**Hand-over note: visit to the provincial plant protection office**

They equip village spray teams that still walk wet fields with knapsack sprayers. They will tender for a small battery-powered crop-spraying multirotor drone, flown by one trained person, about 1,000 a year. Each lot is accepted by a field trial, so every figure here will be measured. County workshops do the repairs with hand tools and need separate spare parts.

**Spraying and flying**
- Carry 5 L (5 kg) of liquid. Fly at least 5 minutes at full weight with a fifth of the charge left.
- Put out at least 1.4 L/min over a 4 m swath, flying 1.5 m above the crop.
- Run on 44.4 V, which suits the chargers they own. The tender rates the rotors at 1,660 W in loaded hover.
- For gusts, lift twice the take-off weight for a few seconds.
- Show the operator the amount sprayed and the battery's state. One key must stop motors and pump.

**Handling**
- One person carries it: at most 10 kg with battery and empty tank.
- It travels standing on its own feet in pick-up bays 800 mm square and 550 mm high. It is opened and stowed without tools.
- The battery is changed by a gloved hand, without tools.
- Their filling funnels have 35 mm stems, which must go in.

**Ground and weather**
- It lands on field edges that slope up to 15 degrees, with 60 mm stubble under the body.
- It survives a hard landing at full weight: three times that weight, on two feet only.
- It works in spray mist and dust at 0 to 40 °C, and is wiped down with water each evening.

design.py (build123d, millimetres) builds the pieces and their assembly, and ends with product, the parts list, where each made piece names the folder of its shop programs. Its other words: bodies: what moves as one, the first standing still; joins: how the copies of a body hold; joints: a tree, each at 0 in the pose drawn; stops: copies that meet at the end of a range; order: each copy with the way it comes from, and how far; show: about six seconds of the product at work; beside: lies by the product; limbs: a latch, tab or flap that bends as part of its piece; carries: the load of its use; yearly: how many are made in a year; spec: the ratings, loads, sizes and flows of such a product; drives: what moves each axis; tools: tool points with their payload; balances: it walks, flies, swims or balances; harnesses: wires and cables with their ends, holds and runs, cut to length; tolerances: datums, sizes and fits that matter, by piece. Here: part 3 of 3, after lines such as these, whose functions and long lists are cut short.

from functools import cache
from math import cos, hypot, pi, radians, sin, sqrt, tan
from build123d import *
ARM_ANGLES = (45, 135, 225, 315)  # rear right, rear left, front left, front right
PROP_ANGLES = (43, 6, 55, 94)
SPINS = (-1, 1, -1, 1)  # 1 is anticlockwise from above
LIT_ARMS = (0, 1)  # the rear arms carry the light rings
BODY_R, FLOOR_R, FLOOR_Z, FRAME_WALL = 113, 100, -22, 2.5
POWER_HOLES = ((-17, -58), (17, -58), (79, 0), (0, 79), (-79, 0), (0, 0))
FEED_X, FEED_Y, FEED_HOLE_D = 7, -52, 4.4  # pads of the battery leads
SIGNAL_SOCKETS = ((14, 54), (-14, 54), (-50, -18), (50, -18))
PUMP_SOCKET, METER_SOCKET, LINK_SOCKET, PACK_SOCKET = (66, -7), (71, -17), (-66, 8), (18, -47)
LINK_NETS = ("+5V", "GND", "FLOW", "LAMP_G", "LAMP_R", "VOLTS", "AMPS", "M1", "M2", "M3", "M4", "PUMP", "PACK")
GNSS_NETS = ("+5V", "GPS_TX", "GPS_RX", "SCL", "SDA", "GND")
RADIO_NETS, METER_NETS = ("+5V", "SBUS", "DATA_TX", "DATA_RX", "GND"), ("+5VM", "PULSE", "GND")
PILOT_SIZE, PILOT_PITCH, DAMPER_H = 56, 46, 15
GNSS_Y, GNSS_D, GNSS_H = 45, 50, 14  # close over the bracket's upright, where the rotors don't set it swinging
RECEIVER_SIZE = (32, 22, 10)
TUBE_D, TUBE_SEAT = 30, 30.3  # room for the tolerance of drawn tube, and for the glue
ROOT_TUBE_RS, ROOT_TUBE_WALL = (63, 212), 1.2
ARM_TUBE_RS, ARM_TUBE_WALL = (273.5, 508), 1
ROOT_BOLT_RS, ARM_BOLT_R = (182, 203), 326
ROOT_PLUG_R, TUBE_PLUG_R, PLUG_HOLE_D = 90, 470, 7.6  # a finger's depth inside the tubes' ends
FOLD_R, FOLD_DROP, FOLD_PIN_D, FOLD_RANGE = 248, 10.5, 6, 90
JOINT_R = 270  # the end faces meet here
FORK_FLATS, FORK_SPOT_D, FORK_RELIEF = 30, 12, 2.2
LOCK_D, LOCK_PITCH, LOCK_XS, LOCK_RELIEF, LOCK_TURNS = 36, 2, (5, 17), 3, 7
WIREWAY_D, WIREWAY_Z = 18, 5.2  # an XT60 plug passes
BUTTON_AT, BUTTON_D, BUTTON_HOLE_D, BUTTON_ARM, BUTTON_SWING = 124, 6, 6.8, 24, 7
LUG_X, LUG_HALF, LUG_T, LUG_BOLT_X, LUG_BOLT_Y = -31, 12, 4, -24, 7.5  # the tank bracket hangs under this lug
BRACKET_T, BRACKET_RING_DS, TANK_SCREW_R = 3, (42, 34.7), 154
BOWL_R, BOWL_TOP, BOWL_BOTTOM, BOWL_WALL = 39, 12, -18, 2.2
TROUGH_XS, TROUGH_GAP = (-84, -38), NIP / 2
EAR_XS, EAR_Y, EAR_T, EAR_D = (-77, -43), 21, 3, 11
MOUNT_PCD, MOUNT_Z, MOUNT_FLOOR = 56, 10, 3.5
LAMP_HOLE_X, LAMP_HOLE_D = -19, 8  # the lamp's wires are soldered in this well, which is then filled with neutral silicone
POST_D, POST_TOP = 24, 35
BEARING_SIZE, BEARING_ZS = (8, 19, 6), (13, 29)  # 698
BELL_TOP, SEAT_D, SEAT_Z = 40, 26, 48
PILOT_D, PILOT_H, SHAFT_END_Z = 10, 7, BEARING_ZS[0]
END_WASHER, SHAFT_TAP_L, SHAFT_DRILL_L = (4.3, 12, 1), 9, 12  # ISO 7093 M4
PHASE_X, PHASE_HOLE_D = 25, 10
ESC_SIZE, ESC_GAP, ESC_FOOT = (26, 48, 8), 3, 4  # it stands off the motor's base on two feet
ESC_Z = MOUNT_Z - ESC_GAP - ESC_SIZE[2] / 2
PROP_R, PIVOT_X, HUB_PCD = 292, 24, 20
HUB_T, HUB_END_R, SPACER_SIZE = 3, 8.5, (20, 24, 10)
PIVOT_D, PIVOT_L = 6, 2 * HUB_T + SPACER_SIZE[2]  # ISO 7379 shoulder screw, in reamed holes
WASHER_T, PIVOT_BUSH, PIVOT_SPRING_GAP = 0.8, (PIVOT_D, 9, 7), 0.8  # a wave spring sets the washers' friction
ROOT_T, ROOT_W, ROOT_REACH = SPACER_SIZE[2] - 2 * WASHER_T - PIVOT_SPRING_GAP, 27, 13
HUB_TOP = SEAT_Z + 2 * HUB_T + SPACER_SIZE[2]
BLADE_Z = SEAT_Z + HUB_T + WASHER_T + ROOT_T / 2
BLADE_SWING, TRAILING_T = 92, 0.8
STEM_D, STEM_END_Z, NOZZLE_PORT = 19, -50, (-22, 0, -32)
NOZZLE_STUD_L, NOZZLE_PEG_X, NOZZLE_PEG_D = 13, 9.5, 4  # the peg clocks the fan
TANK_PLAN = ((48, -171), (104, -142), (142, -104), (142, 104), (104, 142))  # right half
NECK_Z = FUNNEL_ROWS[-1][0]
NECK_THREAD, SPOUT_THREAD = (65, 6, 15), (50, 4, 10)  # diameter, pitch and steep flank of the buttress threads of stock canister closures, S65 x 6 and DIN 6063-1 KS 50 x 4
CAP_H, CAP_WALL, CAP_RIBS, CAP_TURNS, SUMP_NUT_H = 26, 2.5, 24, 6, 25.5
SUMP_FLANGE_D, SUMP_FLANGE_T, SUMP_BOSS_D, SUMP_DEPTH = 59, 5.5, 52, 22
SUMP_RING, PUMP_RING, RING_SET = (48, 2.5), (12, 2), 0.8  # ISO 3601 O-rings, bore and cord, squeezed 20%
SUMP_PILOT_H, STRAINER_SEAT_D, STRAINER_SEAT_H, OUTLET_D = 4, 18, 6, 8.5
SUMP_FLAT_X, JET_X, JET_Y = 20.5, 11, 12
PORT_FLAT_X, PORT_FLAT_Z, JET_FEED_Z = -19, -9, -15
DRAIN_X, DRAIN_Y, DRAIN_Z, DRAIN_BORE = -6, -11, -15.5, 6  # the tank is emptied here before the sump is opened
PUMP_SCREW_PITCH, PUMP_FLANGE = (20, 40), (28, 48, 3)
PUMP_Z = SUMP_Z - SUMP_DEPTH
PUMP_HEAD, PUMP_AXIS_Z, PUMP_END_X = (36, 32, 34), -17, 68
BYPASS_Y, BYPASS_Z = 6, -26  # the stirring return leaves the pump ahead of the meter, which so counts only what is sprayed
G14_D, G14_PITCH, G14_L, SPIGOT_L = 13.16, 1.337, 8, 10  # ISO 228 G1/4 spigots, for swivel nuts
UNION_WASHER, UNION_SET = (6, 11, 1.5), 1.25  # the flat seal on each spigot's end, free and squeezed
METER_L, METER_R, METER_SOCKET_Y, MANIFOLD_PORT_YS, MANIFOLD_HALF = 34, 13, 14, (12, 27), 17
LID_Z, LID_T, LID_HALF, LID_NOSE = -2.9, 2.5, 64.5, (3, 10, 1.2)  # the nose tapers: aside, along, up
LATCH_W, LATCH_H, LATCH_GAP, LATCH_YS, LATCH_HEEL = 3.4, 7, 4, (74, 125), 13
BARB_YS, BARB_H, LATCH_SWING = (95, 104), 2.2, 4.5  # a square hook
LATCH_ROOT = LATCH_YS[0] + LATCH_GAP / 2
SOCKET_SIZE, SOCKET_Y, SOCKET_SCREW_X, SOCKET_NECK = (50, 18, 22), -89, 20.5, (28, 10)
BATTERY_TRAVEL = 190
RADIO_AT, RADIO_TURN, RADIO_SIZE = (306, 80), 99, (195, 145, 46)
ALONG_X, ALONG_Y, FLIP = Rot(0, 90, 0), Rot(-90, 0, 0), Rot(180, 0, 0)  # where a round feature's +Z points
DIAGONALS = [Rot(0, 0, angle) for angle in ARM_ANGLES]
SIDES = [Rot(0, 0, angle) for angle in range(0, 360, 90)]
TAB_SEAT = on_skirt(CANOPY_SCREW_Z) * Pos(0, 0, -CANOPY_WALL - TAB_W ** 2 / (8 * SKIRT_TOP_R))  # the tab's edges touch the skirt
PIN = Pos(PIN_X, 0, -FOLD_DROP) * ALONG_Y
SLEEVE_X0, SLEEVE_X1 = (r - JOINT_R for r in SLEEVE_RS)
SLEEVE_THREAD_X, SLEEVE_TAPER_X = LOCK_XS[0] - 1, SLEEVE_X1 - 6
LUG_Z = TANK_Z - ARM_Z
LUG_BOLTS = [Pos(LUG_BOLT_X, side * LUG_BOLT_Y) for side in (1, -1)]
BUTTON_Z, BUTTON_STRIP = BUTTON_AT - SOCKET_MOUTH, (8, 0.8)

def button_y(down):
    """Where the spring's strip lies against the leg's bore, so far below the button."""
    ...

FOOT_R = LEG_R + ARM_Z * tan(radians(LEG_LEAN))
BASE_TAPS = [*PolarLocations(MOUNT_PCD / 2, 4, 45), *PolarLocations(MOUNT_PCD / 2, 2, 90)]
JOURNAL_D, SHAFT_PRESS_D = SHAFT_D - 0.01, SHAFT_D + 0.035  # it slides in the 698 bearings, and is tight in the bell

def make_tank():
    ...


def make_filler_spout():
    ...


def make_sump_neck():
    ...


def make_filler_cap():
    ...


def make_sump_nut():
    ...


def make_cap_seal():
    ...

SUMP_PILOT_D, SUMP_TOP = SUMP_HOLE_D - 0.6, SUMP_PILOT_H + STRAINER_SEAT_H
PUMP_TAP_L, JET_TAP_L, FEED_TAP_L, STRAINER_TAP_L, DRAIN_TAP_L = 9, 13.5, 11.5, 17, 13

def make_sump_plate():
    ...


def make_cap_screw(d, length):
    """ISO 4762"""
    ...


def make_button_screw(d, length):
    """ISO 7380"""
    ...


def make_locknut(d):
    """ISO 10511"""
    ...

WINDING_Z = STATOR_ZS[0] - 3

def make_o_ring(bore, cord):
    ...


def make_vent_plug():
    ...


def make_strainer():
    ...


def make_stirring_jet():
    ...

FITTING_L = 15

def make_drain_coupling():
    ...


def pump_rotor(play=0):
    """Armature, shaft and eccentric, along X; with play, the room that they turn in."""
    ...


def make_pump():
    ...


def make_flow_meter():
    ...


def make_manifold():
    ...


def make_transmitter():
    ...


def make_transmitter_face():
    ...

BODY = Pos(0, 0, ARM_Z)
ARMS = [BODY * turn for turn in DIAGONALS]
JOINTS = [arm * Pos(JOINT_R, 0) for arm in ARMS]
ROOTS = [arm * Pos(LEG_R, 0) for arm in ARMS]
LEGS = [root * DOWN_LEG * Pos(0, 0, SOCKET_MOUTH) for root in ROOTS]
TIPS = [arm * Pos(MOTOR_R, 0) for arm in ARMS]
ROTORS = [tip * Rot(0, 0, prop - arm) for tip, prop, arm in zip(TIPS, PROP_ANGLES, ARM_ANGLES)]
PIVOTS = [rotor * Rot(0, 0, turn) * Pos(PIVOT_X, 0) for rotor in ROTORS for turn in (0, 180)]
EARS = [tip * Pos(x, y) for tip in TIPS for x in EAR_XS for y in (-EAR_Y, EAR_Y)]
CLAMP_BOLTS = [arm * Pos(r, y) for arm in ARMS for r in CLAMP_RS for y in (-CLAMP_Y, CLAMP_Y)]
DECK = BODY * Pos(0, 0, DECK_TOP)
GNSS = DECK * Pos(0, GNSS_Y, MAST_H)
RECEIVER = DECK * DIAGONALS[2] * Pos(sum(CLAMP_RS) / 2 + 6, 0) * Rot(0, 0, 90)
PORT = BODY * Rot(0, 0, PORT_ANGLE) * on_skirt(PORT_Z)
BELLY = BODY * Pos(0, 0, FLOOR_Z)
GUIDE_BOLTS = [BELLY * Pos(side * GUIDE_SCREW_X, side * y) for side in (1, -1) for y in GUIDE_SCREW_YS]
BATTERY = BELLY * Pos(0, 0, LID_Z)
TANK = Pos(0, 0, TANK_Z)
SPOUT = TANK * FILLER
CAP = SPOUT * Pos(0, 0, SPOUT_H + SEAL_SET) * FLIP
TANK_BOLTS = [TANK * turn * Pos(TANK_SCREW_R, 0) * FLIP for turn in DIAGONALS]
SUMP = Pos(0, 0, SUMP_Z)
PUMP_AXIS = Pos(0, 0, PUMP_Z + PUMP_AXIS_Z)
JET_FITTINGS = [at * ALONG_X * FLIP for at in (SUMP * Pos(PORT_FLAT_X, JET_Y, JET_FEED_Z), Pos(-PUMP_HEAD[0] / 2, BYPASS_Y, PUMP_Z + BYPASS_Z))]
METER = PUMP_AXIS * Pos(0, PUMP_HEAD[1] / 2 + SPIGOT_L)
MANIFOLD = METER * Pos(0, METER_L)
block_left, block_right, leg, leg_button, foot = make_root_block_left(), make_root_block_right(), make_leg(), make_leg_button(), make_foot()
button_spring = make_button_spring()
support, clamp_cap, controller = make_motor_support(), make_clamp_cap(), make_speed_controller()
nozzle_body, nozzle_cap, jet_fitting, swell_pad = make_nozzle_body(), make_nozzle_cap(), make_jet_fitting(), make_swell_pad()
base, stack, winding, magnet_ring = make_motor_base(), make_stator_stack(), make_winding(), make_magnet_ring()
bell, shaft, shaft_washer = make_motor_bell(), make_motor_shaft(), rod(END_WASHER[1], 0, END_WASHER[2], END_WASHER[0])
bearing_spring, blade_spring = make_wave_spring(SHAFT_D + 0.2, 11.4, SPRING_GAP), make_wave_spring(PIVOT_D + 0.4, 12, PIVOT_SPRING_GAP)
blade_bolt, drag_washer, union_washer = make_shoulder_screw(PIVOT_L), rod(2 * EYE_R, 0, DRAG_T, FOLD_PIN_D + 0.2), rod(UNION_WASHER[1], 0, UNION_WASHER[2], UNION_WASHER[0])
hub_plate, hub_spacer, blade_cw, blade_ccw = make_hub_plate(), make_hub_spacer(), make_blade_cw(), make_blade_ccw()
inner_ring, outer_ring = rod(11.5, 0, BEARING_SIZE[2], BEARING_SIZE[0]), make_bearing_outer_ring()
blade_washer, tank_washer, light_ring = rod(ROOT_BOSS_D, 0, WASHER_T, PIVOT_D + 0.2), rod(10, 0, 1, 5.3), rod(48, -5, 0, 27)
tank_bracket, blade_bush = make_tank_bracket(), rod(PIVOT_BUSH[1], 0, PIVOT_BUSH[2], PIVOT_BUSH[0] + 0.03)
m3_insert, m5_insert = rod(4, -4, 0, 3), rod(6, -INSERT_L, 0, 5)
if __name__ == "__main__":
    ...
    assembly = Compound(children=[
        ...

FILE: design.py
        *[at * spot * Pos(0, 0, LUG_Z + LUG_T) * make_locknut(3) for at in ROOTS for spot in LUG_BOLTS],  # Lug nut
        *[at * leg for at in LEGS],  # Leg
        *[at * button_spring for at in LEGS],  # Button spring
        *[at * leg_button for at in LEGS],  # Leg button
        *[turn * Pos(FOOT_R, 0) * foot for turn in DIAGONALS],  # Foot
        *[at * support for at in TIPS],  # Motor support
        *[at * clamp_cap for at in TIPS],  # Clamp cap
        *[at * Pos(0, 0, TROUGH_GAP + EAR_T) * make_cap_screw(3, 12) for at in EARS],  # Cap bolt
        *[at * FLIP * Pos(0, 0, TROUGH_GAP + EAR_T) * make_locknut(3) for at in EARS],  # Cap nut
        *[at * nozzle_body for at in TIPS],  # Nozzle body
        *[at * Rot(0, 0, 90 * k) * nozzle_cap for k, at in enumerate(TIPS)],  # Nozzle cap
        *[at * Pos(0, 0, BOWL_BOTTOM + BOWL_WALL) * make_locknut(8) for at in TIPS],  # Nozzle nut
        *[TIPS[k] * Pos(0, 0, BOWL_BOTTOM) * light_ring for k in LIT_ARMS],  # Light ring
        *[at * base for at in TIPS],  # Motor base
        *[at * spot * Pos(0, 0, MOUNT_Z - MOUNT_FLOOR) * FLIP * make_cap_screw(3, 8) for at in TIPS for spot in BASE_TAPS[:4]],  # Motor screw
        *[at * Pos(0, 0, MOUNT_Z) * controller for at in TIPS],  # Speed controller
        *[at * spot * Pos(0, 0, MOUNT_Z - ESC_FOOT) * FLIP * make_button_screw(3, 8) for at in TIPS for spot in BASE_TAPS[4:]],  # Controller screw
        *[at * stack for at in TIPS],  # Stator stack
        *[at * winding for at in TIPS],  # Stator winding
        *[at * Pos(0, 0, z) * outer_ring for at in TIPS for z in BEARING_ZS],  # Bearing outer ring
        *[at * Pos(0, 0, z) * inner_ring for at in ROTORS for z in BEARING_ZS],  # Bearing inner ring
        *[at * magnet_ring for at in ROTORS],  # Magnet ring
        *[at * bell for at in ROTORS],  # Motor bell
        *[at * shaft for at in ROTORS],  # Motor shaft
        *[at * Pos(0, 0, POST_TOP) * bearing_spring for at in ROTORS],  # Bearing wave washer
        *[at * Pos(0, 0, SHAFT_END_Z - END_WASHER[2]) * shaft_washer for at in ROTORS],  # Shaft washer
        *[at * Pos(0, 0, SHAFT_END_Z - END_WASHER[2]) * FLIP * make_button_screw(4, 8) for at in ROTORS],  # Shaft screw
        *[at * Pos(0, 0, z) * hub_plate for at in ROTORS for z in (SEAT_Z, HUB_TOP - HUB_T)],  # Hub plate
        *[at * Pos(0, 0, SEAT_Z + HUB_T) * hub_spacer for at in ROTORS],  # Hub spacer
        *[at * spot * Pos(0, 0, HUB_TOP) * make_button_screw(3, 25) for at in ROTORS for spot in PolarLocations(HUB_PCD / 2, 4, 45)],  # Hub screw
        *[at * Pos(0, 0, BLADE_Z) * blade_cw for k, at in enumerate(PIVOTS) if SPINS[k // 2] < 0],  # Blade CW
        *[at * Pos(0, 0, BLADE_Z) * blade_ccw for k, at in enumerate(PIVOTS) if SPINS[k // 2] > 0],  # Blade CCW
        *[at * Pos(0, 0, BLADE_Z + z) * blade_washer for at in PIVOTS for z in (-ROOT_T / 2 - WASHER_T, ROOT_T / 2)],  # Blade washer
        *[at * Pos(0, 0, BLADE_Z - PIVOT_BUSH[2] / 2) * blade_bush for at in PIVOTS],  # Blade bush
        *[at * Pos(0, 0, HUB_TOP - HUB_T - PIVOT_SPRING_GAP) * blade_spring for at in PIVOTS],  # Blade wave washer
        *[at * Pos(0, 0, HUB_TOP) * blade_bolt for at in PIVOTS],  # Blade bolt
        *[at * Pos(0, 0, SEAT_Z) * FLIP * make_locknut(5) for at in PIVOTS],  # Blade nut
        TANK * make_tank(),  # Tank-1
        *[at * m5_insert for at in TANK_BOLTS],  # Tank insert
        *[at * Pos(0, 0, BRACKET_T) * tank_washer for at in TANK_BOLTS],  # Tank washer
        *[at * Pos(0, 0, BRACKET_T + 1) * make_button_screw(5, 12) for at in TANK_BOLTS],  # Tank screw
        SPOUT * make_filler_spout(),  # Filler spout-1
        TANK * Pos(0, 0, NECK_Z) * FLIP * make_sump_neck(),  # Sump neck-1
        CAP * make_filler_cap(),  # Filler cap-1
        CAP * make_cap_seal(),  # Cap seal-1
        CAP * make_vent_plug(),  # Vent plug-1
        SUMP * make_sump_plate(),  # Sump plate-1
        SUMP * Pos(0, 0, -RING_SET * SUMP_RING[1] / 2) * make_o_ring(*SUMP_RING),  # Sump seal-1
        SUMP * Pos(0, 0, -SUMP_FLANGE_T) * make_sump_nut(),  # Sump nut-1
        SUMP * Pos(0, 0, SUMP_TOP) * make_strainer(),  # Strainer-1
        SUMP * Pos(JET_X, JET_Y, SUMP_PILOT_H) * make_stirring_jet(),  # Stirring jet-1
        *[at * jet_fitting for at in JET_FITTINGS],  # Jet fitting
        SUMP * Pos(PORT_FLAT_X, DRAIN_Y, DRAIN_Z) * ALONG_X * FLIP * make_drain_coupling(),  # Drain coupling-1
        Pos(0, 0, PUMP_Z + RING_SET * PUMP_RING[1] / 2) * make_o_ring(*PUMP_RING),  # Pump seal-1
        Pos(0, 0, PUMP_Z) * make_pump(),  # Pump-1
        PUMP_AXIS * pump_rotor(),  # Pump rotor-1
        *[spot * Pos(0, 0, PUMP_Z - PUMP_FLANGE[2]) * FLIP * make_cap_screw(3, 10) for spot in GridLocations(*PUMP_SCREW_PITCH, 2, 2)],  # Pump screw
        METER * make_flow_meter(),  # Flow meter-1
        MANIFOLD * make_manifold(),  # Manifold-1
        *[at * ALONG_Y * union_washer for at in (METER, MANIFOLD)],  # Union seal
        Pos(*RADIO_AT) * Rot(0, 0, RADIO_TURN) * make_transmitter(),  # Transmitter-1
        Pos(*RADIO_AT) * Rot(0, 0, RADIO_TURN) * make_transmitter_face(),  # Transmitter face-1
    ])


# ============================== Product ==============================

def point(place, x=0, y=0, z=0):
    return [round(v, 4) for v in (place * Pos(x, y, z)).position]


def way(place, x=0, y=0, z=0):
    return [round(v, 6) for v in ((place * Pos(x, y, z)).position - place.position).normalized()]


def copies(name, count, k=0):
    """The names of the k-th lot of count copies."""
    return [f"{name}-{k * count + i + 1}" for i in range(count)]


def put(names, side=None, travel=40, **more):
    names = [names] if isinstance(names, str) else names
    return {"put": names, "from": side, "travel": travel, **more} if side else {"put": names}


def made(name, material, finish, **more):
    return {name: {"folder": name.lower().replace(" ", "_"), "material": material, "finish": finish, **more}}


def bought(name, what, finish, material, grams, **more):
    return {name: {"bought": what, "finish": finish, "material": material, "grams": grams, **more}}


def thread(male, d, pitch, start, end):
    return {"male": male, "d": d, "pitch": pitch, "from": list(start), "to": list(end)}


def blades_of(k):
    return copies("Blade CCW" if SPINS[k] > 0 else "Blade CW", 2, k // 2)


UP, DOWN = [0, 0, 1], [0, 0, -1]
NYLON, ALLOY, SHEET, SPRING_STEEL = "PA6-GF30", "aluminium 6061-T6", "aluminium 5052-H32", "stainless spring steel 301"
BLACK, WHITE, NATURAL, ANODISED = "black plastic", "#f4f3ee plastic", "#e4e2d0 plastic", "#222225 anodised aluminium"
MOTOR = "frameless brushless motor 6215, 24 slots, 28 poles, 170 rpm/V, 44.4 V, 1400 W"
PUMP = "diaphragm pump with motor, 12 V 30 W, 2 L/min, 3 bar, flange inlet, G1/4 outlet and M5 bypass port"
PACK = "lithium polymer battery pack 12S 44.4 V 8 Ah with protection board, 80 A fuse, balancer, thermistor and floating blade plug"
NOZZLE = "flat fan nozzle 110-01 with anti-drip valve, M8 stud and locating peg, 6 mm push-in port"
SNAP_BUTTON = "tube snap button, spring clip of 8 x 0.8 strip with a 6 mm button, 5 N in a 24 mm bore"
CABLE_PLUG = "split rubber cable plug for a 30 x {} tube and an 8 mm bundle"
RADIO = "hand-held radio transmitter 2.4 GHz with data link, Bluetooth, stop key and its own battery"
STANDARD = {  # most screws without a locknut go into metal with threadlocker
    "Clamp nut": "ISO10511 M4", "Clamp screw": "ISO7380 M4x35", "Clinch nut": "CLINCH M3", "Canopy screw": "ISO7380 M3x6",
    "Board insert": "INSERT M3x4", "Board screw": "ISO7380 M3x6", "Damper screw": "ISO7380 M3x6", "Damper nut": "ISO10511 M3",
    "Bracket screw": "ISO7380 M3x8", "Bracket nut": "ISO10511 M3", "Guide screw": "ISO7380 M3x10", "Guide nut": "ISO10511 M3",
    "Socket screw": "ISO7380 M3x10", "Fold nut": "ISO10511 M5", "Arm bolt": "ISO7380 M4x40", "Arm nut": "ISO10511 M4",
    "Root bolt": "ISO4762 M4x45", "Root nut": "ISO10511 M4", "Block bolt": "ISO4762 M4x16", "Block nut": "ISO10511 M4",
    "Cap bolt": "ISO4762 M3x12", "Cap nut": "ISO10511 M3", "Motor screw": "ISO4762 M3x8",
    "Controller screw": "ISO7380 M3x8", "Bearing outer ring": "BEARING 698", "Bearing inner ring": "BEARING 698", "Shaft screw": "ISO7380 M4x8",
    "Hub screw": "ISO7380 M3x25", "Blade nut": "ISO10511 M5", "Lug screw": "ISO7380 M3x12", "Lug nut": "ISO10511 M3",
    "Tank insert": "INSERT M5x8", "Tank washer": "ISO7089 M5", "Tank screw": "ISO7380 M5x12", "Pump screw": "ISO4762 M3x10"}

pieces = {
    **made("Centre frame", NYLON, WHITE), **made("Root clamp", NYLON, BLACK), **made("Deck", SHEET, ANODISED), **made("Aerial bracket", SHEET, ANODISED),
    **made("Canopy", "ASA", WHITE), **made("Window", "acrylic", "#3a3d42 plastic"), **made("Canopy gasket", "foam", "grey foam"),
    **made("Power board", "FR4", "green plastic"), **made("Flight controller", "FR4", "green plastic"),
    **made("Battery guide", NYLON, BLACK), **made("Battery case", "PC-ABS V0", "#2c322b plastic"), **made("Battery lid", "PC-ABS V0", "#2c322b plastic"),
    **made("Cell pad", "foam", "grey foam"), **made("Swell pad", "foam", "grey foam"), **made("Damping weight", "stainless steel 304", "stainless steel"),
    **made("Root tube", ALLOY, "aluminium"), **made("Arm tube", ALLOY, "aluminium"),
    **made("Hinge fork", ALLOY, ANODISED),
    **made("Hinge tongue", ALLOY, ANODISED, threads=[thread(True, LOCK_D, LOCK_PITCH, (LOCK_XS[1], 0, 0), (LOCK_XS[0], 0, 0))]),
    **made("Lock sleeve", ALLOY, ANODISED, threads=[thread(False, LOCK_D, LOCK_PITCH, (SLEEVE_THREAD_X, 0, 0), (SLEEVE_X1, 0, 0))]),
    **made("Root block left", NYLON, BLACK), **made("Root block right", NYLON, BLACK), **made("Leg", NYLON, BLACK), **made("Foot", "rubber EPDM", "black rubber"),
    **made("Motor support", NYLON, WHITE), **made("Clamp cap", NYLON, "#c9c9c6 plastic"),
    **made("Motor base", ALLOY, ANODISED), **made("Motor bell", ALLOY, ANODISED), **made("Motor shaft", "stainless steel 303", "stainless steel"),
    **made("Hub plate", ALLOY, ANODISED), **made("Hub spacer", ALLOY, ANODISED),
    **made("Blade CW", NYLON, "#4b4b50 plastic"), **made("Blade CCW", NYLON, "#4b4b50 plastic"),
    **made("Tank", "HDPE", NATURAL), **made("Filler spout", "HDPE", NATURAL), **made("Sump neck", "HDPE", NATURAL),
    **made("Sump plate", "acetal (POM)", NATURAL), **made("Cap seal", "rubber FKM", "black rubber"), **made("Tank bracket", ALLOY, ANODISED),
    **{name: {"bought": "ORING {}x{}".format(*ring), "material": "rubber FKM"} for name, ring in (("Sump seal", SUMP_RING), ("Pump seal", PUMP_RING))},
    **{name: {"bought": what, "finish": "stainless steel"} if what.startswith("ISO") else {"bought": what} for name, what in STANDARD.items()},
    **bought("Grommet", "split rubber grommet for a 22 mm hole and a 5.5 mm lead", "black rubber", "rubber EPDM", 2.5),
    **bought("Tube seal", "rubber sleeve grommet 29 x 36.5 x 13", "#d8d8d4 rubber", "silicone", 5),
    **bought("Tube plug", CABLE_PLUG.format(ARM_TUBE_WALL), "black rubber", "rubber EPDM", 2),
    **bought("Root plug", CABLE_PLUG.format(ROOT_TUBE_WALL), "black rubber", "rubber EPDM", 2),
    **bought("Button spring", SNAP_BUTTON, "stainless steel", SPRING_STEEL, 3.3, flexible=True), **bought("Leg button", SNAP_BUTTON, "stainless steel", SPRING_STEEL, 2, flexible=True),
    **bought("Friction washer", "self-adhesive polyurethane friction washer 6.2 x 13 x 2, 95 Shore A", "black rubber", "TPU", 0.25),
    **bought("Bearing wave washer", "wave spring washer 8.2 x 11.4, 2.2 free, 25 N at 1.2", "stainless steel", SPRING_STEEL, 0.15, flexible=True),

    **bought("Blade wave washer", "wave spring washer 6.4 x 12, 1.3 free, 60 N at 0.8", "stainless steel", SPRING_STEEL, 0.2, flexible=True),
    **bought("Shaft washer", "large washer ISO 7093 M4, 4.3 x 12 x 1", "stainless steel", "stainless steel 304", 0.8),
    **bought("Blade bush", "sintered bronze bush 6 x 9 x 7", "brass", "sintered bronze", 1.7),
    **bought("Blade bolt", "shoulder screw ISO 7379 6 x 16 M5, class 12.9, zinc flake", "zinc steel", "alloy steel 42CrMo4", 7.5,
             threads=[thread(True, 5, 0.8, (0, 0, -PIVOT_L), (0, 0, -PIVOT_L - 9.5))]),
    **bought("Blade washer", "nylon washer 6.2 x 16 x 0.8", "white plastic", "PA6", 0.15),
    **bought("Damper", "silicone gel vibration mount 8 x 15, 0.4 N/mm, M3 male and female", "black rubber", "silicone", 1.8,
             threads=[thread(True, 3, 0.5, (0, 0, 0), (0, 0, -7)), thread(False, 3, 0.5, (0, 0, DAMPER_H), (0, 0, DAMPER_H - 5.5))]),
    **bought("Satellite receiver", "GNSS receiver with compass, 5 V 0.3 W, self-adhesive", BLACK, "ABS", 32),
    **bought("Radio receiver", "radio receiver 2.4 GHz with uninverted S.BUS and two-way serial data link, 5 V 0.5 W, self-adhesive", BLACK, "ABS", 9),
    **bought("Battery socket", "blade battery socket 60 V 120 A, 180 A for 10 s, with leading pre-charge contact and data contact", BLACK, "PBT-GF30", 26,
             threads=[thread(False, 3, 0.5, (x, 0, 0), (x, 0, -10)) for x in (SOCKET_SCREW_X, -SOCKET_SCREW_X)]),
    **bought("Cell pack", PACK, "aluminium", "lithium polymer", 1920), **bought("Battery monitor", PACK, BLACK, "PBT-GF30", 60),
    **bought("Hinge bush", "polymer plain bush 6 x 8 x 8", "grey plastic", "acetal (POM)", 0.3),
    **bought("Fold pin", "shoulder screw ISO 7379 6 x 30 M5", "stainless steel", "stainless steel 304", 10.5,
             threads=[thread(True, 5, 0.8, (0, 0, -FORK_FLATS), (0, 0, -FORK_FLATS - 9.5))]),
    **bought("Nozzle body", NOZZLE, NATURAL, "acetal (POM)", 20, threads=[thread(True, 8, 1.25, (0, 0, BOWL_BOTTOM), (0, 0, BOWL_BOTTOM + NOZZLE_STUD_L))]),
    **bought("Nozzle nut", "self-locking polyamide nut M8, 13 across flats", WHITE, "PA6", 0.9, threads=[thread(False, 8, 1.25, (0, 0, 0), (0, 0, 6.8))]),  # tightened to 0.8 N m
    **bought("Nozzle cap", NOZZLE, "#14895a plastic", "acetal (POM)", 10),
    **bought("Light ring", "potted LED ring 48 mm, red and green, 12 V 2 W, self-adhesive", WHITE, "PC", 8),
    **bought("Speed controller", "potted brushless speed controller 12S 50 A with finned heat sink and flying leads", BLACK, ALLOY, 38),
    **bought("Stator stack", MOTOR, "steel", "electrical steel M270-35A", 125), **bought("Stator winding", MOTOR, "copper", "copper", 55),
    **bought("Magnet ring", MOTOR, "blackened steel", "mild steel S235", 75),
    **bought("Filler cap", "canister screw cap DIN 6063-1 KS 50 x 4 with an 8 mm vent hole", "#2f50c0 plastic", "PP", 16),
    **bought("Sump nut", "canister union nut S65 x 6 with a 53 mm opening", NATURAL, "PP", 18),
    **bought("Vent plug", "snap-in two-way breather valve 8 mm, FKM duckbill and umbrella, 3 L/min in at 10 mbar, out at 50 mbar", "#2f50c0 plastic", "PP", 0.5),
    **bought("Drain coupling", "self-closing quick coupling M8 x 11 with sealing washer", NATURAL, "acetal (POM)", 3, threads=[thread(True, 8, 1.25, (0, 0, 0), (0, 0, -11))]),
    **bought("Union seal", "flat rubber seal 6 x 11 x 1.5 for a G1/4 union nut", "black rubber", "rubber FKM", 0.2),
    **bought("Strainer", "screw-in thimble strainer M10, 50 mesh", "stainless steel", "PP", 4, threads=[thread(True, 10, 1.5, (0, 0, 0), (0, 0, -14))]),
    **bought("Stirring jet", "agitator jet nozzle M6 x 12, 0.6 mm", WHITE, "acetal (POM)", 1, threads=[thread(True, 6, 1, (0, 0, 0), (0, 0, -12))]),
    **bought("Jet fitting", "bulkhead nipple M5 x 10 with sealing washer and nut for 4 mm hose", "stainless steel", "stainless steel 316", 5,
             threads=[thread(True, 5, 0.8, (0, 0, 0), (0, 0, -10))]),
    **bought("Pump", PUMP, "#b9b4a2 plastic", "PP", 190,
             threads=[thread(True, G14_D, G14_PITCH, (0, PUMP_HEAD[1] / 2, PUMP_AXIS_Z), (0, PUMP_HEAD[1] / 2 + SPIGOT_L, PUMP_AXIS_Z)),
                      thread(False, 5, 0.8, (-PUMP_HEAD[0] / 2, BYPASS_Y, BYPASS_Z), (FEED_TAP_L - PUMP_HEAD[0] / 2, BYPASS_Y, BYPASS_Z))]),
    **bought("Pump rotor", PUMP, "steel", "stainless steel 420", 55),
    **bought("Flow meter", "turbine flow sensor G1/4 with union nut, 0.3 to 6 L/min, 5 V, M8 socket IP67", NATURAL, "acetal (POM)", 22,
             threads=[thread(False, G14_D, G14_PITCH, (0, -G14_L, 0), (0, UNION_SET, 0)), thread(True, G14_D, G14_PITCH, (0, METER_L - SPIGOT_L, 0), (0, METER_L, 0))]),
    **bought("Manifold", "push-in manifold, G1/4 union nut to four 6 mm hoses", NATURAL, "acetal (POM)", 17,
             threads=[thread(False, G14_D, G14_PITCH, (0, -G14_L, 0), (0, UNION_SET, 0))]),
    **bought("Transmitter", RADIO, BLACK, "ABS", 780), **bought("Transmitter face", RADIO, "aluminium", "ABS", 20),
}

# ---- What moves
UNLOCKED, LEG_OUT, LATCHES = 360 * LOCK_TURNS, 280, {"right latch": 1, "left latch": -1}
bodies = {"frame": [], "battery": ["Battery case-1", "Battery lid-1", "Cell pack-1", "Battery monitor-1", "Cell pad-1", *copies("Swell pad", 2)],
          "filler cap": ["Filler cap-1", "Cap seal-1", "Vent plug-1"], "pump rotor": ["Pump rotor-1"]}
joints = [
    {"name": "pump", "type": "hinge", "on": "frame", "moves": "pump rotor", "at": point(PUMP_AXIS, PUMP_END_X / 2), "axis": [1, 0, 0]},
    {"name": "filler", "type": "screw", "on": "frame", "moves": "filler cap", "at": point(CAP), "axis": way(SPOUT, z=1), "pitch": SPOUT_THREAD[1],
     "range": [0, 360 * CAP_TURNS], "comes_out": True},
    {"name": "battery", "type": "slide", "on": "frame", "moves": "battery", "at": point(BATTERY), "axis": [0, 1, 0], "range": [0, BATTERY_TRAVEL],
     "comes_out": True, "after": dict.fromkeys(LATCHES, LATCH_SWING), "holds_by": ["Battery lid-1", "Battery guide-1"]}]
stops = [{"joint": "battery", "at": 0, "between": ["Battery monitor-1", "Battery socket-1"]}]
drives = [{"joint": "pump", "by": ["Pump-1", "Pump rotor-1"], "rated": 0.05, "peak": 0.1, "speed": 4000 * 6}]
joins = [["Window-1", "Canopy-1", "glue"], ["Satellite receiver-1", "Aerial bracket-1", "glue"], ["Radio receiver-1", "Deck-1", "glue"],
         ["Damping weight-1", "Flight controller-1", "glue"],
         ["Battery socket-1", "Centre frame-1", "glue"],  # screwed on, and bedded in sealant
         ["Battery lid-1", "Battery case-1", "weld"], ["Cell pack-1", "Battery case-1", "glue"], *[[foam, "Cell pack-1", "glue"] for foam in ("Cell pad-1", *copies("Swell pad", 2))],
         ["Filler spout-1", "Tank-1", "weld"], ["Sump neck-1", "Tank-1", "weld"],
         ["Vent plug-1", "Filler cap-1", "snap"], ["Cap seal-1", "Filler cap-1", "press"],
         *[[nut, "Centre frame-1", "press"] for nut in copies("Clamp nut", len(CLAMP_BOLTS))],
         *[[insert, "Centre frame-1", "press"] for insert in copies("Board insert", len(POWER_HOLES))],  # knurled and heat-set, as are the tank's
         *[[f"Light ring-{i + 1}", f"Motor support-{k + 1}", "glue"] for i, k in enumerate(LIT_ARMS)]]
for k, arm in enumerate(ARMS):
    n = k + 1
    lots = lambda **counts: [name for piece, count in counts.items() for name in copies(piece.replace("_", " "), count, k)]
    bodies[f"arm {n}"] = lots(Hinge_tongue=1, Hinge_bush=2, Friction_washer=2, Arm_tube=1, Tube_plug=1, Arm_bolt=1, Arm_nut=1, Motor_support=1, Clamp_cap=1, Cap_bolt=4, Cap_nut=4,
                              Nozzle_body=1, Nozzle_cap=1, Nozzle_nut=1, Light_ring=int(k in LIT_ARMS), Motor_base=1, Motor_screw=4,
                              Speed_controller=1, Controller_screw=2, Stator_stack=1, Stator_winding=1, Bearing_outer_ring=2)
    bodies[f"sleeve {n}"] = lots(Lock_sleeve=1)
    bodies[f"hub {n}"] = lots(Motor_bell=1, Magnet_ring=1, Motor_shaft=1, Bearing_wave_washer=1, Shaft_washer=1, Shaft_screw=1, Bearing_inner_ring=2,
                              Hub_plate=2, Hub_spacer=1, Hub_screw=4, Blade_washer=4, Blade_wave_washer=2, Blade_bolt=2, Blade_nut=2)
    bodies[f"leg {n}"] = lots(Leg=1, Button_spring=1, Foot=1)
    bodies[f"button {n}"] = lots(Leg_button=1)
    joints += [  # on its legs an arm folds 70 degrees; for the last 20 the leg comes out, as the nozzle would meet it
        {"name": f"fold {n}", "type": "hinge", "on": "frame", "moves": f"arm {n}", "at": point(JOINTS[k] * PIN), "axis": way(arm, y=1), "range": [0, FOLD_RANGE],
         "after": {f"lock {n}": UNLOCKED, f"button {n}": BUTTON_SWING, f"leg {n}": LEG_OUT}, "lifted": True, "holds_by": [f"Friction washer-{2 * n}", f"Hinge fork-{n}"]},
        {"name": f"lock {n}", "type": "screw", "on": f"arm {n}", "moves": f"sleeve {n}", "at": point(JOINTS[k]), "axis": way(arm, x=1), "pitch": LOCK_PITCH,
         "range": [0, UNLOCKED], "comes_out": True},
        {"name": f"rotor {n}", "type": "hinge", "on": f"arm {n}", "moves": f"hub {n}", "at": point(TIPS[k], z=BEARING_ZS[1]), "axis": UP},
        {"name": f"leg {n}", "type": "slide", "on": "frame", "moves": f"leg {n}", "at": point(LEGS[k]), "axis": way(LEGS[k], z=1), "range": [0, LEG_OUT],
         "comes_out": True, "lifted": True, "after": {f"button {n}": BUTTON_SWING}, "holds_by": [f"Leg button-{n}", f"Root block left-{n}"]},
        {"name": f"button {n}", "type": "hinge", "on": f"leg {n}", "moves": f"button {n}", "flexes": f"Leg button-{n}", "range": [0, BUTTON_SWING],
         "at": point(LEGS[k], 0, button_y(BUTTON_ARM), BUTTON_Z + BUTTON_ARM), "axis": way(LEGS[k], x=-1)}]
    for i, name in enumerate(blades_of(k)):
        bodies[f"blade {n}{'ab'[i]}"] = [name, f"Blade bush-{2 * k + i + 1}"]
        joins.append([f"Blade bush-{2 * k + i + 1}", name, "press"])
        joints.append({"name": f"blade {n}{'ab'[i]}", "type": "hinge", "on": f"hub {n}", "moves": f"blade {n}{'ab'[i]}", "at": point(PIVOTS[2 * k + i], z=BLADE_Z),
                       "axis": UP, "range": [-BLADE_SWING, BLADE_SWING], "holds_by": [f"Blade washer-{4 * k + 2 * i + 1}", name]})
    stops += [{"joint": f"fold {n}", "at": at, "between": [f"Hinge tongue-{n}", f"Hinge fork-{n}"]} for at in (0, FOLD_RANGE)]
    stops.append({"joint": f"leg {n}", "at": 0, "between": [f"Leg-{n}", f"Root block left-{n}"]})
    drives.append({"joint": f"rotor {n}", "by": [f"Stator stack-{n}", f"Magnet ring-{n}"], "rated": 1.2, "peak": 2.5, "speed": 5000 * 6})  # 0.056 N m an ampere
    joins += [[f"Clinch nut-{n}", "Deck-1", "press"], [f"Canopy gasket-{n}", "Centre frame-1", "glue"], [f"Tank insert-{n}", "Tank-1", "press"],
              [f"Tube seal-{n}", f"Root tube-{n}", "press"], [f"Root tube-{n}", f"Hinge fork-{n}", "glue"], [f"Arm tube-{n}", f"Hinge tongue-{n}", "glue"],
              [f"Foot-{n}", f"Leg-{n}", "press"], [f"Button spring-{n}", f"Leg-{n}", "snap"], [f"Tube plug-{n}", f"Arm tube-{n}", "press"], [f"Root plug-{n}", f"Root tube-{n}", "press"],
              [f"Stator stack-{n}", f"Motor base-{n}", "glue"], [f"Magnet ring-{n}", f"Motor bell-{n}", "glue"],
              [f"Motor shaft-{n}", f"Motor bell-{n}", "press"], *[[name, f"Hinge tongue-{n}", "press"] for name in lots(Hinge_bush=2)],
              *[[name, f"Hinge tongue-{n}", "glue"] for name in lots(Friction_washer=2)],
              *[[name, f"Motor base-{n}", "press"] for name in lots(Bearing_outer_ring=2)]]


# ---- Order of assembly
def arm_steps(k):
    n, arm = k + 1, ARMS[k]
    out, inward, left, right = way(arm, x=1), way(arm, x=-1), way(arm, y=1), way(arm, y=-1)
    return [
        {"group": f"bell {n}", "steps": [put(f"Motor bell-{n}"), put(f"Motor shaft-{n}", UP, 50), put(f"Magnet ring-{n}", DOWN)]},
        {"group": f"motor {n}", "steps": [
            put(f"Motor base-{n}"),
            put([f"Bearing outer ring-{2 * n - 1}", f"Bearing inner ring-{2 * n - 1}"], DOWN), put([f"Bearing outer ring-{2 * n}", f"Bearing inner ring-{2 * n}"], UP),
            put([f"Stator stack-{n}", f"Stator winding-{n}"], UP), put(f"Bearing wave washer-{n}", UP), put(f"@bell {n}", UP),
            put(f"Shaft washer-{n}", DOWN), put(f"Shaft screw-{n}", DOWN), put(f"Speed controller-{n}", DOWN), put(copies("Controller screw", 2, k), DOWN)]},
        {"group": f"root {n}", "steps": [put(f"Hinge fork-{n}"), put(f"Root tube-{n}", inward, 60), put(f"Tube seal-{n}", inward, 70)]},
        {"group": f"arm {n}", "steps": [
            put(f"Hinge tongue-{n}"), put(f"Hinge bush-{2 * n - 1}", left), put(f"Hinge bush-{2 * n}", right),
            put(f"Friction washer-{2 * n - 1}", left), put(f"Friction washer-{2 * n}", right), put(f"@root {n}", inward),
            put(f"Fold pin-{n}", left, 60), put(f"Fold nut-{n}", right), put(f"Lock sleeve-{n}", out, 100),
            put(f"Arm tube-{n}", out, 80), put(f"Arm bolt-{n}", left, 50), put(f"Arm nut-{n}", right),
            put(f"Root plug-{n}", inward, 70), put(f"Tube plug-{n}", out, 70),  # round the controller's leads, once these are drawn through
            put(f"Motor support-{n}", DOWN), put(f"Clamp cap-{n}", UP), put(copies("Cap bolt", 4, k), UP), put(copies("Cap nut", 4, k), DOWN),
            *([put(f"Light ring-{n}", DOWN)] if k in LIT_ARMS else []),
            put([f"Nozzle body-{n}", f"Nozzle cap-{n}"], DOWN), put(f"Nozzle nut-{n}", UP),
            put(f"@motor {n}", UP), put(copies("Motor screw", 4, k), DOWN)]},
        put(f"@arm {n}", UP)]


def block_steps(k):
    n, left, right = k + 1, way(ARMS[k], y=1), way(ARMS[k], y=-1)
    return [
        put(f"Root block left-{n}", left), put(f"Root block right-{n}", right),
        put(copies("Root nut", 2, k) + copies("Block nut", 2, k), right, 30), put(copies("Root bolt", 2, k) + copies("Block bolt", 2, k), left, 55)]


def leg_steps(k):
    n = k + 1
    return [
        put(f"Tank bracket-{n}", way(LEGS[k], z=1)), put(copies("Lug screw", 2, k), DOWN),
        *[{"put": [nut], "path": [[0, 0, 6], point(DIAGONALS[k], y=side * 60)]} for nut, side in zip(copies("Lug nut", 2, k), (1, -1))],
        put(f"Tank washer-{n}", DOWN), put(f"Tank screw-{n}", DOWN),
        {"group": f"leg {n}", "steps": [put(f"Leg-{n}"), put([f"Button spring-{n}", f"Leg button-{n}"], way(LEGS[k], z=-1), 80), put(f"Foot-{n}", way(LEGS[k], z=1))]},
        put(f"@leg {n}", way(LEGS[k], z=1), 60)]


def propeller_steps(k):
    n, washers = k + 1, copies("Blade washer", 4, k)
    return [
        {"group": f"propeller {n}", "steps": [
            put(f"Hub plate-{2 * n - 1}"), put([f"Hub spacer-{n}", *washers[::2]], UP), put(blades_of(k), UP), put(copies("Blade bush", 2, k), UP),
            put(washers[1::2], UP), put(copies("Blade wave washer", 2, k), UP), put(f"Hub plate-{2 * n}", UP),
            put(copies("Blade bolt", 2, k), UP), put(copies("Blade nut", 2, k), DOWN)]},
        put(f"@propeller {n}", UP), put(copies("Hub screw", 4, k), UP)]


order = [
    put("Centre frame-1"), put(copies("Board insert", len(POWER_HOLES)), UP), put(copies("Clamp nut", len(CLAMP_BOLTS)), DOWN),
    put(copies("Battery guide", 2) + ["Battery socket-1"], DOWN), put(copies("Guide screw", len(GUIDE_BOLTS)) + copies("Socket screw", 2), UP),
    put(copies("Guide nut", len(GUIDE_BOLTS)), DOWN), put("Power board-1", UP), put(copies("Board screw", len(POWER_HOLES)), UP),
    *[step for k in range(4) for step in arm_steps(k)],
    put(copies("Root clamp", 4), UP),
    {"group": "pilot", "steps": [put("Flight controller-1"), put("Damping weight-1", DOWN)]},
    {"group": "deck", "steps": [
        put("Deck-1"), *[put(f"Clinch nut-{i + 1}", way(turn * TAB_SEAT, z=-1), 10) for i, turn in enumerate(SIDES)],
        put(copies("Damper", 4), UP), put(copies("Damper nut", 4), DOWN), put("@pilot", UP), put(copies("Damper screw", 4), UP),
        put(["Aerial bracket-1", "Radio receiver-1"], UP), put(copies("Bracket screw", 2), UP), put(copies("Bracket nut", 2), DOWN), put("Satellite receiver-1", UP)]},
    put("@deck", UP), put(copies("Clamp screw", len(CLAMP_BOLTS)), UP),
    {"group": "sump", "steps": [put("Sump plate-1"), put("Sump seal-1", UP), put("Stirring jet-1", UP), put("Strainer-1", UP)]},
    {"group": "tank", "steps": [
        put("Tank-1"), put("Filler spout-1", way(SPOUT, z=1)), put("Sump neck-1", DOWN), put(copies("Tank insert", 4), DOWN),
        put("@sump", DOWN, 50), put("Sump nut-1", DOWN, 42, lead=NECK_THREAD[1], at=point(SUMP)),
        put("Pump seal-1", DOWN), put(["Pump-1", "Pump rotor-1"], DOWN), put(copies("Pump screw", 4), DOWN, 50), put([*copies("Jet fitting", 2), "Drain coupling-1"], [-1, 0, 0]),
        *[put(name, [0, 1, 0]) for name in ("Union seal-1", "Flow meter-1", "Union seal-2", "Manifold-1")]]},
    *[step for k in range(4) for step in block_steps(k)],
    put("@tank", DOWN, 130),
    *[step for k in range(4) for step in leg_steps(k)],
    {"group": "canopy", "steps": [put("Canopy-1"), put("Window-1", [0, -1, 0])]},
    put(copies("Canopy gasket", 4), UP), put("@canopy", UP, 120), put("Grommet-1", way(PORT, z=1)),
    *[put(f"Canopy screw-{i + 1}", way(turn * TAB_SEAT, z=1)) for i, turn in enumerate(SIDES)],
    *[step for k in range(4) for step in propeller_steps(k)],
    {"group": "cap", "steps": [put("Filler cap-1"), put("Cap seal-1", way(CAP, z=1)), put("Vent plug-1", way(CAP, z=-1))]},
    put("@cap", way(SPOUT, z=1), 28, lead=SPOUT_THREAD[1], at=point(CAP)),
    {"group": "cells", "steps": [put(["Cell pack-1", "Battery monitor-1"]), put("Swell pad-1", [1, 0, 0]), put("Swell pad-2", [-1, 0, 0]), put("Cell pad-1", UP)]},
    {"group": "battery", "steps": [put("Battery case-1"), put("@cells", UP, 70), put("Battery lid-1", UP)]},
    put("@battery", [0, 1, 0], 240), put(["Transmitter-1", "Transmitter face-1"], UP)]


# ---- Electrics and hoses
# 44.4 V: battery with its 80 A fuse, through the socket, 8 AWG leads and the shunt; 38 A in loaded hover, 67 A at rated torque. Pulling the battery isolates everything.
#   The socket's leading contact first charges the capacitors through 5 ohms; its data contact brings cell voltages and temperature to the flight controller.
#   Each motor: its own speed controller, behind a 30 A fuse, on an XT60 and 14 AWG pair inside the arm (9.5 A, 34 A peak), with a signal pair beside it.
# 12 V, 3.5 A: converter on the power board, behind fuse F1. Pump: 4 A fuse F4, switch Q1 and the tank lead, 2.5 A. Light rings: Q2, Q3 and fuse F2, 0.33 A.
#   Flow meter: its own 5 V regulator behind fuse F5, by the tank lead.
# 5 V, 1 A: second converter, behind its own fuse F3; it stays under the canopy. Flight controller by the link; satellite and radio receivers from it.
# The transmitter's stop key reaches the flight controller by the radio receiver, and ends all motor and pump signals.
# The same radio carries route and dose up, and battery and flow readings down, to the transmitter and its phone.
def on_board(board, ref, **more):
    return {"board": f"{board}-1", "ref": ref, **more}


def signal_wires(nets, start, end, supply_amps):
    colours = {"+5V": "red", "GND": "black"}
    return [[net, f"{start}.{pin}", f"{end}.{pin}", f"AWG28 {colours.get(net, 'white')} silicone", supply_amps if net in colours else 0.01] for pin, net in enumerate(nets, 1)]


def arm_harness(k):
    n, arm, tip = k + 1, ARMS[k], TIPS[k]
    out, inward = way(arm, x=1), way(arm, x=-1)
    through = [point(arm, r, 0, z) for r, z in ((130, 0), (ROOT_BOLT_RS[0], 8), (ROOT_BOLT_RS[1], 8), (JOINT_R, WIREWAY_Z), (ARM_BOLT_R, 8), (400, 0))]
    plugged = {"after": f"@arm {n}", "keyed": "each reaches only its own socket"}
    harness = {
        "name": f"Arm {n}", "after": f"Arm nut-{n}",
        "ends": {"power": on_board("Power board", f"J{k + 2}", out=out, **plugged),
                 "signal": on_board("Power board", f"J{k + 6}", **plugged),
                 "esc": {"on": f"Speed controller-{n}", "by": "lead", "at": point(tip, -ESC_SIZE[0] / 2, 0, ESC_Z), "out": inward, "row": way(arm, y=1), "pitch": 4}},
        "holds": {"root": {"by": f"Root plug-{n}", "at": point(arm, ROOT_PLUG_R), "along": out, "after": f"Root plug-{n}"},
                  "tip": {"by": f"Tube plug-{n}", "at": point(arm, TUBE_PLUG_R), "along": out, "after": f"Tube plug-{n}"}},
        "runs": [["power", 40, "root"], ["signal", 90 if k in LIT_ARMS else 85, point(BODY, *SIGNAL_SOCKETS[k], 10), point(arm, 46, 0, 11), point(arm, 70, 0, 8), "root"],
                 {"via": ["root", 406, *through, "tip"], "cover": "braid"}, ["tip", 68, "esc"]],
        "wires": [["GND", "power.1", "esc.2", "AWG14 black silicone", 9.5], [f"ARM{n}", "power.2", "esc.3", "AWG14 red silicone", 9.5],
                  [f"M{n}", "signal.1", "esc.4", "AWG28 white silicone", 0.01], ["GND", "signal.2", "esc.1", "AWG28 black silicone", 0.01]]}
    if k in LIT_ARMS:
        harness["ends"]["lamp"] = {"on": f"Light ring-{n}", "by": "solder", "at": point(tip, LAMP_HOLE_X, 0, BOWL_BOTTOM), "out": UP, "row": way(arm, y=1), "pitch": 2}
        harness["runs"].append(["tip", 72, "lamp"])
        harness["wires"] += [[net, f"signal.{pin + 2}", f"lamp.{pin}", f"AWG28 {colour} silicone", amps]
                             for pin, (net, colour, amps) in enumerate((("LAMP", "orange", 0.17), ("RED", "brown", 0.09), ("GREEN", "blue", 0.09)), 1)]
    return harness


def phase_leads(k):
    """The joints at the controller are sealed with neutral silicone."""
    n, tip = k + 1, TIPS[k]
    across = {"row": way(tip, y=1), "pitch": 2.6}
    return {"name": f"Phases {n}", "after": f"Speed controller-{n}",
            "ends": {"motor": {"on": f"Stator winding-{n}", "by": "lead", "at": point(tip, PHASE_X, 0, WINDING_Z), "out": DOWN, **across},
                     "esc": {"on": f"Speed controller-{n}", "by": "solder", "at": point(tip, ESC_SIZE[0] / 2, 0, ESC_Z), "out": way(tip, x=1), **across}},
            "runs": [["motor", 20, "esc"]],
            "wires": [[phase, f"motor.{pin}", f"esc.{pin}", f"AWG16 {colour} silicone", 15.4] for pin, (phase, colour) in enumerate(zip("UVW", ("blue", "yellow", "orange")), 1)]}


HOSE_SIDES = (-1, 1, 1, 1)  # on which side of its leg each hose hangs
HOSE_PORTS = ((1, 1), (-1, 1), (-1, 0), (1, 0))  # side and row of its port on the manifold
HOSE_LENGTHS = (465, 465, 542, 545)
HOSE_D, HOSE_TIE_RS = 6, (440, 362)


def spray_hose(k):
    n, arm, side = k + 1, ARMS[k], HOSE_SIDES[k]
    hand, row = HOSE_PORTS[k]
    lie = (TUBE_D + HOSE_D) / 2 + 0.2
    hang = [point(arm, r, side * 27, z) for r, z in ((295, -24), (250, -72), (230, -145), (200, -205))]
    sweep = [point(PUMP_AXIS, hand * 118, 0, 18)] if row == 0 else []
    return {"name": f"Hose {n}", "after": "@leg 4",
            "ends": {"nozzle": {"on": f"Nozzle body-{n}", "by": "fitting", "at": point(TIPS[k], *NOZZLE_PORT), "out": way(arm, x=-1)},
                     "manifold": {"on": "Manifold-1", "by": "fitting", "at": point(MANIFOLD, hand * MANIFOLD_HALF, MANIFOLD_PORT_YS[row]), "out": [hand, 0, 0]}},
            "holds": {name: {"tie": f"Arm tube-{n}", "at": point(arm * Rot(side * roll, 0, 0), r, 0, -lie), "along": way(arm, x=-1)}
                      for name, r, roll in zip(("outer", "inner"), HOSE_TIE_RS, (15, 50))},
            "runs": [["nozzle", 87, "outer", 80, "inner", HOSE_LENGTHS[k], *hang, *sweep, "manifold"]],
            "cables": [{"kind": "white PU hose 6x4", "d": HOSE_D, "from": "manifold", "to": "nozzle"}]}


INLINE_PLUG = [150, 0, 108]
METER_CORES = {"+5VM": ("1", "brown"), "GND": ("3", "blue"), "PULSE": ("4", "black")}  # pins of an M8 sensor plug, IEC 61076-2-104
harnesses = [
    {"name": "Battery lead", "after": "Power board-1",
     "ends": {"socket": {"on": "Battery socket-1", "by": "lead", "at": point(BELLY, 0, SOCKET_Y, FRAME_WALL + 1), "out": UP, "row": [1, 0, 0], "pitch": 2 * FEED_X},
              "board": on_board("Power board", "J1")},
     "runs": [["socket", 72, point(BODY, 0, (SOCKET_Y + FEED_Y) / 2, 16), "board"]],
     "wires": [["VIN", "socket.1", "board.1", "AWG8 red silicone", 38], ["GND", "socket.2", "board.2", "AWG8 black silicone", 38]]},
    {"name": "Pre-charge lead", "after": "Power board-1",
     "ends": {"socket": {"on": "Battery socket-1", "by": "lead", "at": point(BELLY, SOCKET_NECK[0] / 2 - 1.5, SOCKET_Y, FRAME_WALL + 1), "out": UP, "row": [0, 1, 0], "pitch": 2.5},
              "board": on_board("Power board", "J13")},
     "runs": [["socket", 70, point(BODY, PACK_SOCKET[0], (SOCKET_Y + PACK_SOCKET[1]) / 2, 14), "board"]],
     "wires": [["PRE", "socket.1", "board.1", "AWG22 orange silicone", 0.1], ["PACK_IN", "socket.2", "board.2", "AWG22 white silicone", 0.01]]},
    *[lay(k) for lay in (phase_leads, arm_harness, spray_hose) for k in range(4)],
    {"name": "Link", "after": "@deck", "ends": {"power": on_board("Power board", "J12"), "pilot": on_board("Flight controller", "J1")},
     "runs": [["power", 105, point(DECK, -45, 4, 42), "pilot"]], "wires": signal_wires(LINK_NETS, "power", "pilot", 0.35)},
    {"name": "Satellite lead", "after": "Satellite receiver-1",
     "ends": {"pilot": on_board("Flight controller", "J2"),
              "unit": {"on": "Satellite receiver-1", "by": "lead", "at": point(GNSS, 0, -GNSS_D / 2, 4), "out": [0, -1, 0], "row": [1, 0, 0], "pitch": 1}},
     "runs": [{"via": ["pilot", 70, point(DECK, 12, -4, 58), "unit"], "cover": "braid"}], "wires": signal_wires(GNSS_NETS, "pilot", "unit", 0.06)},
    {"name": "Radio lead", "after": "Satellite receiver-1",
     "ends": {"pilot": on_board("Flight controller", "J3"),
              "unit": {"on": "Radio receiver-1", "by": "lead", "at": point(RECEIVER, 0, RECEIVER_SIZE[1] / 2, 6), "out": way(RECEIVER, y=1), "row": way(RECEIVER, x=1), "pitch": 1.2}},
     "runs": [["pilot", 75, point(DECK, -24, -32, 33), "unit"]], "wires": signal_wires(RADIO_NETS, "pilot", "unit", 0.1)},
    {"name": "Tank lead", "after": "@tank",
     "ends": {"power": on_board("Power board", "J10"), "signal": on_board("Power board", "J11"),
              "plug": {"by": "XT30", "at": INLINE_PLUG, "out": [1, 0, 0], "mates": "Pump lead.plug", "after": "@canopy"},
              "meter": {"on": "Flow meter-1", "by": "M8 3", "at": point(METER, METER_R + 4, METER_SOCKET_Y), "out": [1, 0, 0], "row": [0, 1, 0], "after": "@canopy"}},
     "holds": {"inner": {"at": point(BODY, 76, -23, 33), "along": [0.75, -0.6, 0]},
               "port": {"by": "Grommet-1", "at": point(PORT, z=-1), "along": way(PORT, z=1), "after": "Grommet-1"},
               "side": {"by": "tape", "on": "Tank-1", "at": point(TANK, TANK_PLAN[2][0] + 2, 10, 20), "along": DOWN},
               "lower": {"at": [163, 10, 135], "along": DOWN}},
     "runs": [["power", 30, "inner"], ["signal", 33, "inner"],
              {"via": ["inner", 33, "port", 230, point(PORT, z=40), [170, -20, 330], "side", 120, "lower"], "cover": "ties"},
              ["lower", 36, "plug"], ["lower", 150, [130, 30, 92], "meter"]],
     "wires": [["PUMP_RET", "power.1", "plug.1", "AWG20 black silicone", 2.5], ["PUMP12", "power.2", "plug.2", "AWG20 red silicone", 2.5]],
     "cables": [{"kind": "3x0.14 PUR sensor cable", "d": 3.5, "from": "signal", "to": "meter",
                 "cores": [[net, str(pin), *METER_CORES[net], 0.02] for pin, net in enumerate(METER_NETS, 1)]}]},
    {"name": "Pump lead", "after": "@tank",
     "ends": {"plug": {"by": "XT30", "at": INLINE_PLUG, "out": [-1, 0, 0], "mates": "Tank lead.plug", "after": "@canopy"},
              "pump": {"on": "Pump-1", "by": "lead", "at": point(PUMP_AXIS, PUMP_END_X, 0, 8), "out": [1, 0, 0], "row": [0, 1, 0], "pitch": 3}},
     "runs": [["plug", 78, "pump"]],
     "wires": [["PUMP_RET", "plug.1", "pump.1", "AWG20 black silicone", 2.5], ["PUMP12", "plug.2", "pump.2", "AWG20 red silicone", 2.5]]},
    {"name": "Jet hose", "after": "Manifold-1",
     "ends": {end: {"on": f"Jet fitting-{i + 1}", "by": "fitting", "at": point(JET_FITTINGS[i], z=FITTING_L), "out": [-1, 0, 0]} for i, end in enumerate(("jet", "pump"))},
     "runs": [["pump", 65, "jet"]],
     "cables": [{"kind": "white PU hose 4x2.5", "d": 4, "from": "pump", "to": "jet"}]}]

ARM_NUMBERS = range(1, 5)
spraying = {f"rotor {k + 1}": 1800 * SPINS[k] + (ARM_ANGLES[k] + 90 - PROP_ANGLES[k] + 180) % 360 - 180 for k in range(4)}


def stowed(part):
    return {**{f"lock {n}": part * UNLOCKED for n in ARM_NUMBERS}, **{f"blade {n}{side}": part * swing for n in ARM_NUMBERS for side, swing in (("a", 80), ("b", -80))}}


product = {
    "name": "Crop spraying quadcopter, 5 L",
    "yearly": 1000,
    "pieces": pieces, "bodies": bodies, "joins": joins, "joints": joints, "stops": stops, "drives": drives, "order": order, "harnesses": harnesses,
    "limbs": [{"name": name, "of": "Battery lid-1",
               "box": [[side * LID_HALF - LATCH_W - 0.2, LATCH_ROOT, -10], [side * LID_HALF + LATCH_W + 0.2, LATCH_YS[1] + 1, LID_T + 1]],
               "at": point(BATTERY, side * (LID_HALF - LATCH_W / 2), LATCH_ROOT), "axis": [0, 0, side], "range": [0, LATCH_SWING]} for name, side in LATCHES.items()],
    "tolerances": {"Motor shaft": {"features": [{"at": [JOURNAL_D / 2, 0, BEARING_ZS[1]], "size": "h6"}, {"at": [SHAFT_PRESS_D / 2, 0, BELL_TOP], "size": "h6"}]}},
    "tools": [{"on": "Tank-1", "at": point(TANK, z=20), "payload_kg": 5}],
    "carries": [{"on": ["Tank-1"], "newtons": 49}],
    "balances": True,
    "beside": ["Transmitter-1", "Transmitter face-1"],
    "show": [{"move": {**spraying, "pump": 3600}, "seconds": 3.5, "steady": True},
             {"move": stowed(1), "seconds": 1},
             {"move": {f"fold {n}": 70 for n in ARM_NUMBERS}, "seconds": 1.2},
             {"move": {f"fold {n}": 0 for n in ARM_NUMBERS}, "seconds": 1},
             {"move": stowed(0), "seconds": 0.8}],
    "spec": {"grams": 7600 + 800,
             "size": [None, None, 485], "volts": 44.4, "watts": 1660,
             "flows": [{"of": "water", "bar": 0, "in": point(TANK, z=20), "out": point(SUMP, z=2 - SUMP_DEPTH)}],
             "loads": [{"on": "Motor base-1", "newtons": 80, "way": UP, "at": point(TIPS[0], z=MOUNT_Z)}]},  # a rotor's full thrust
}
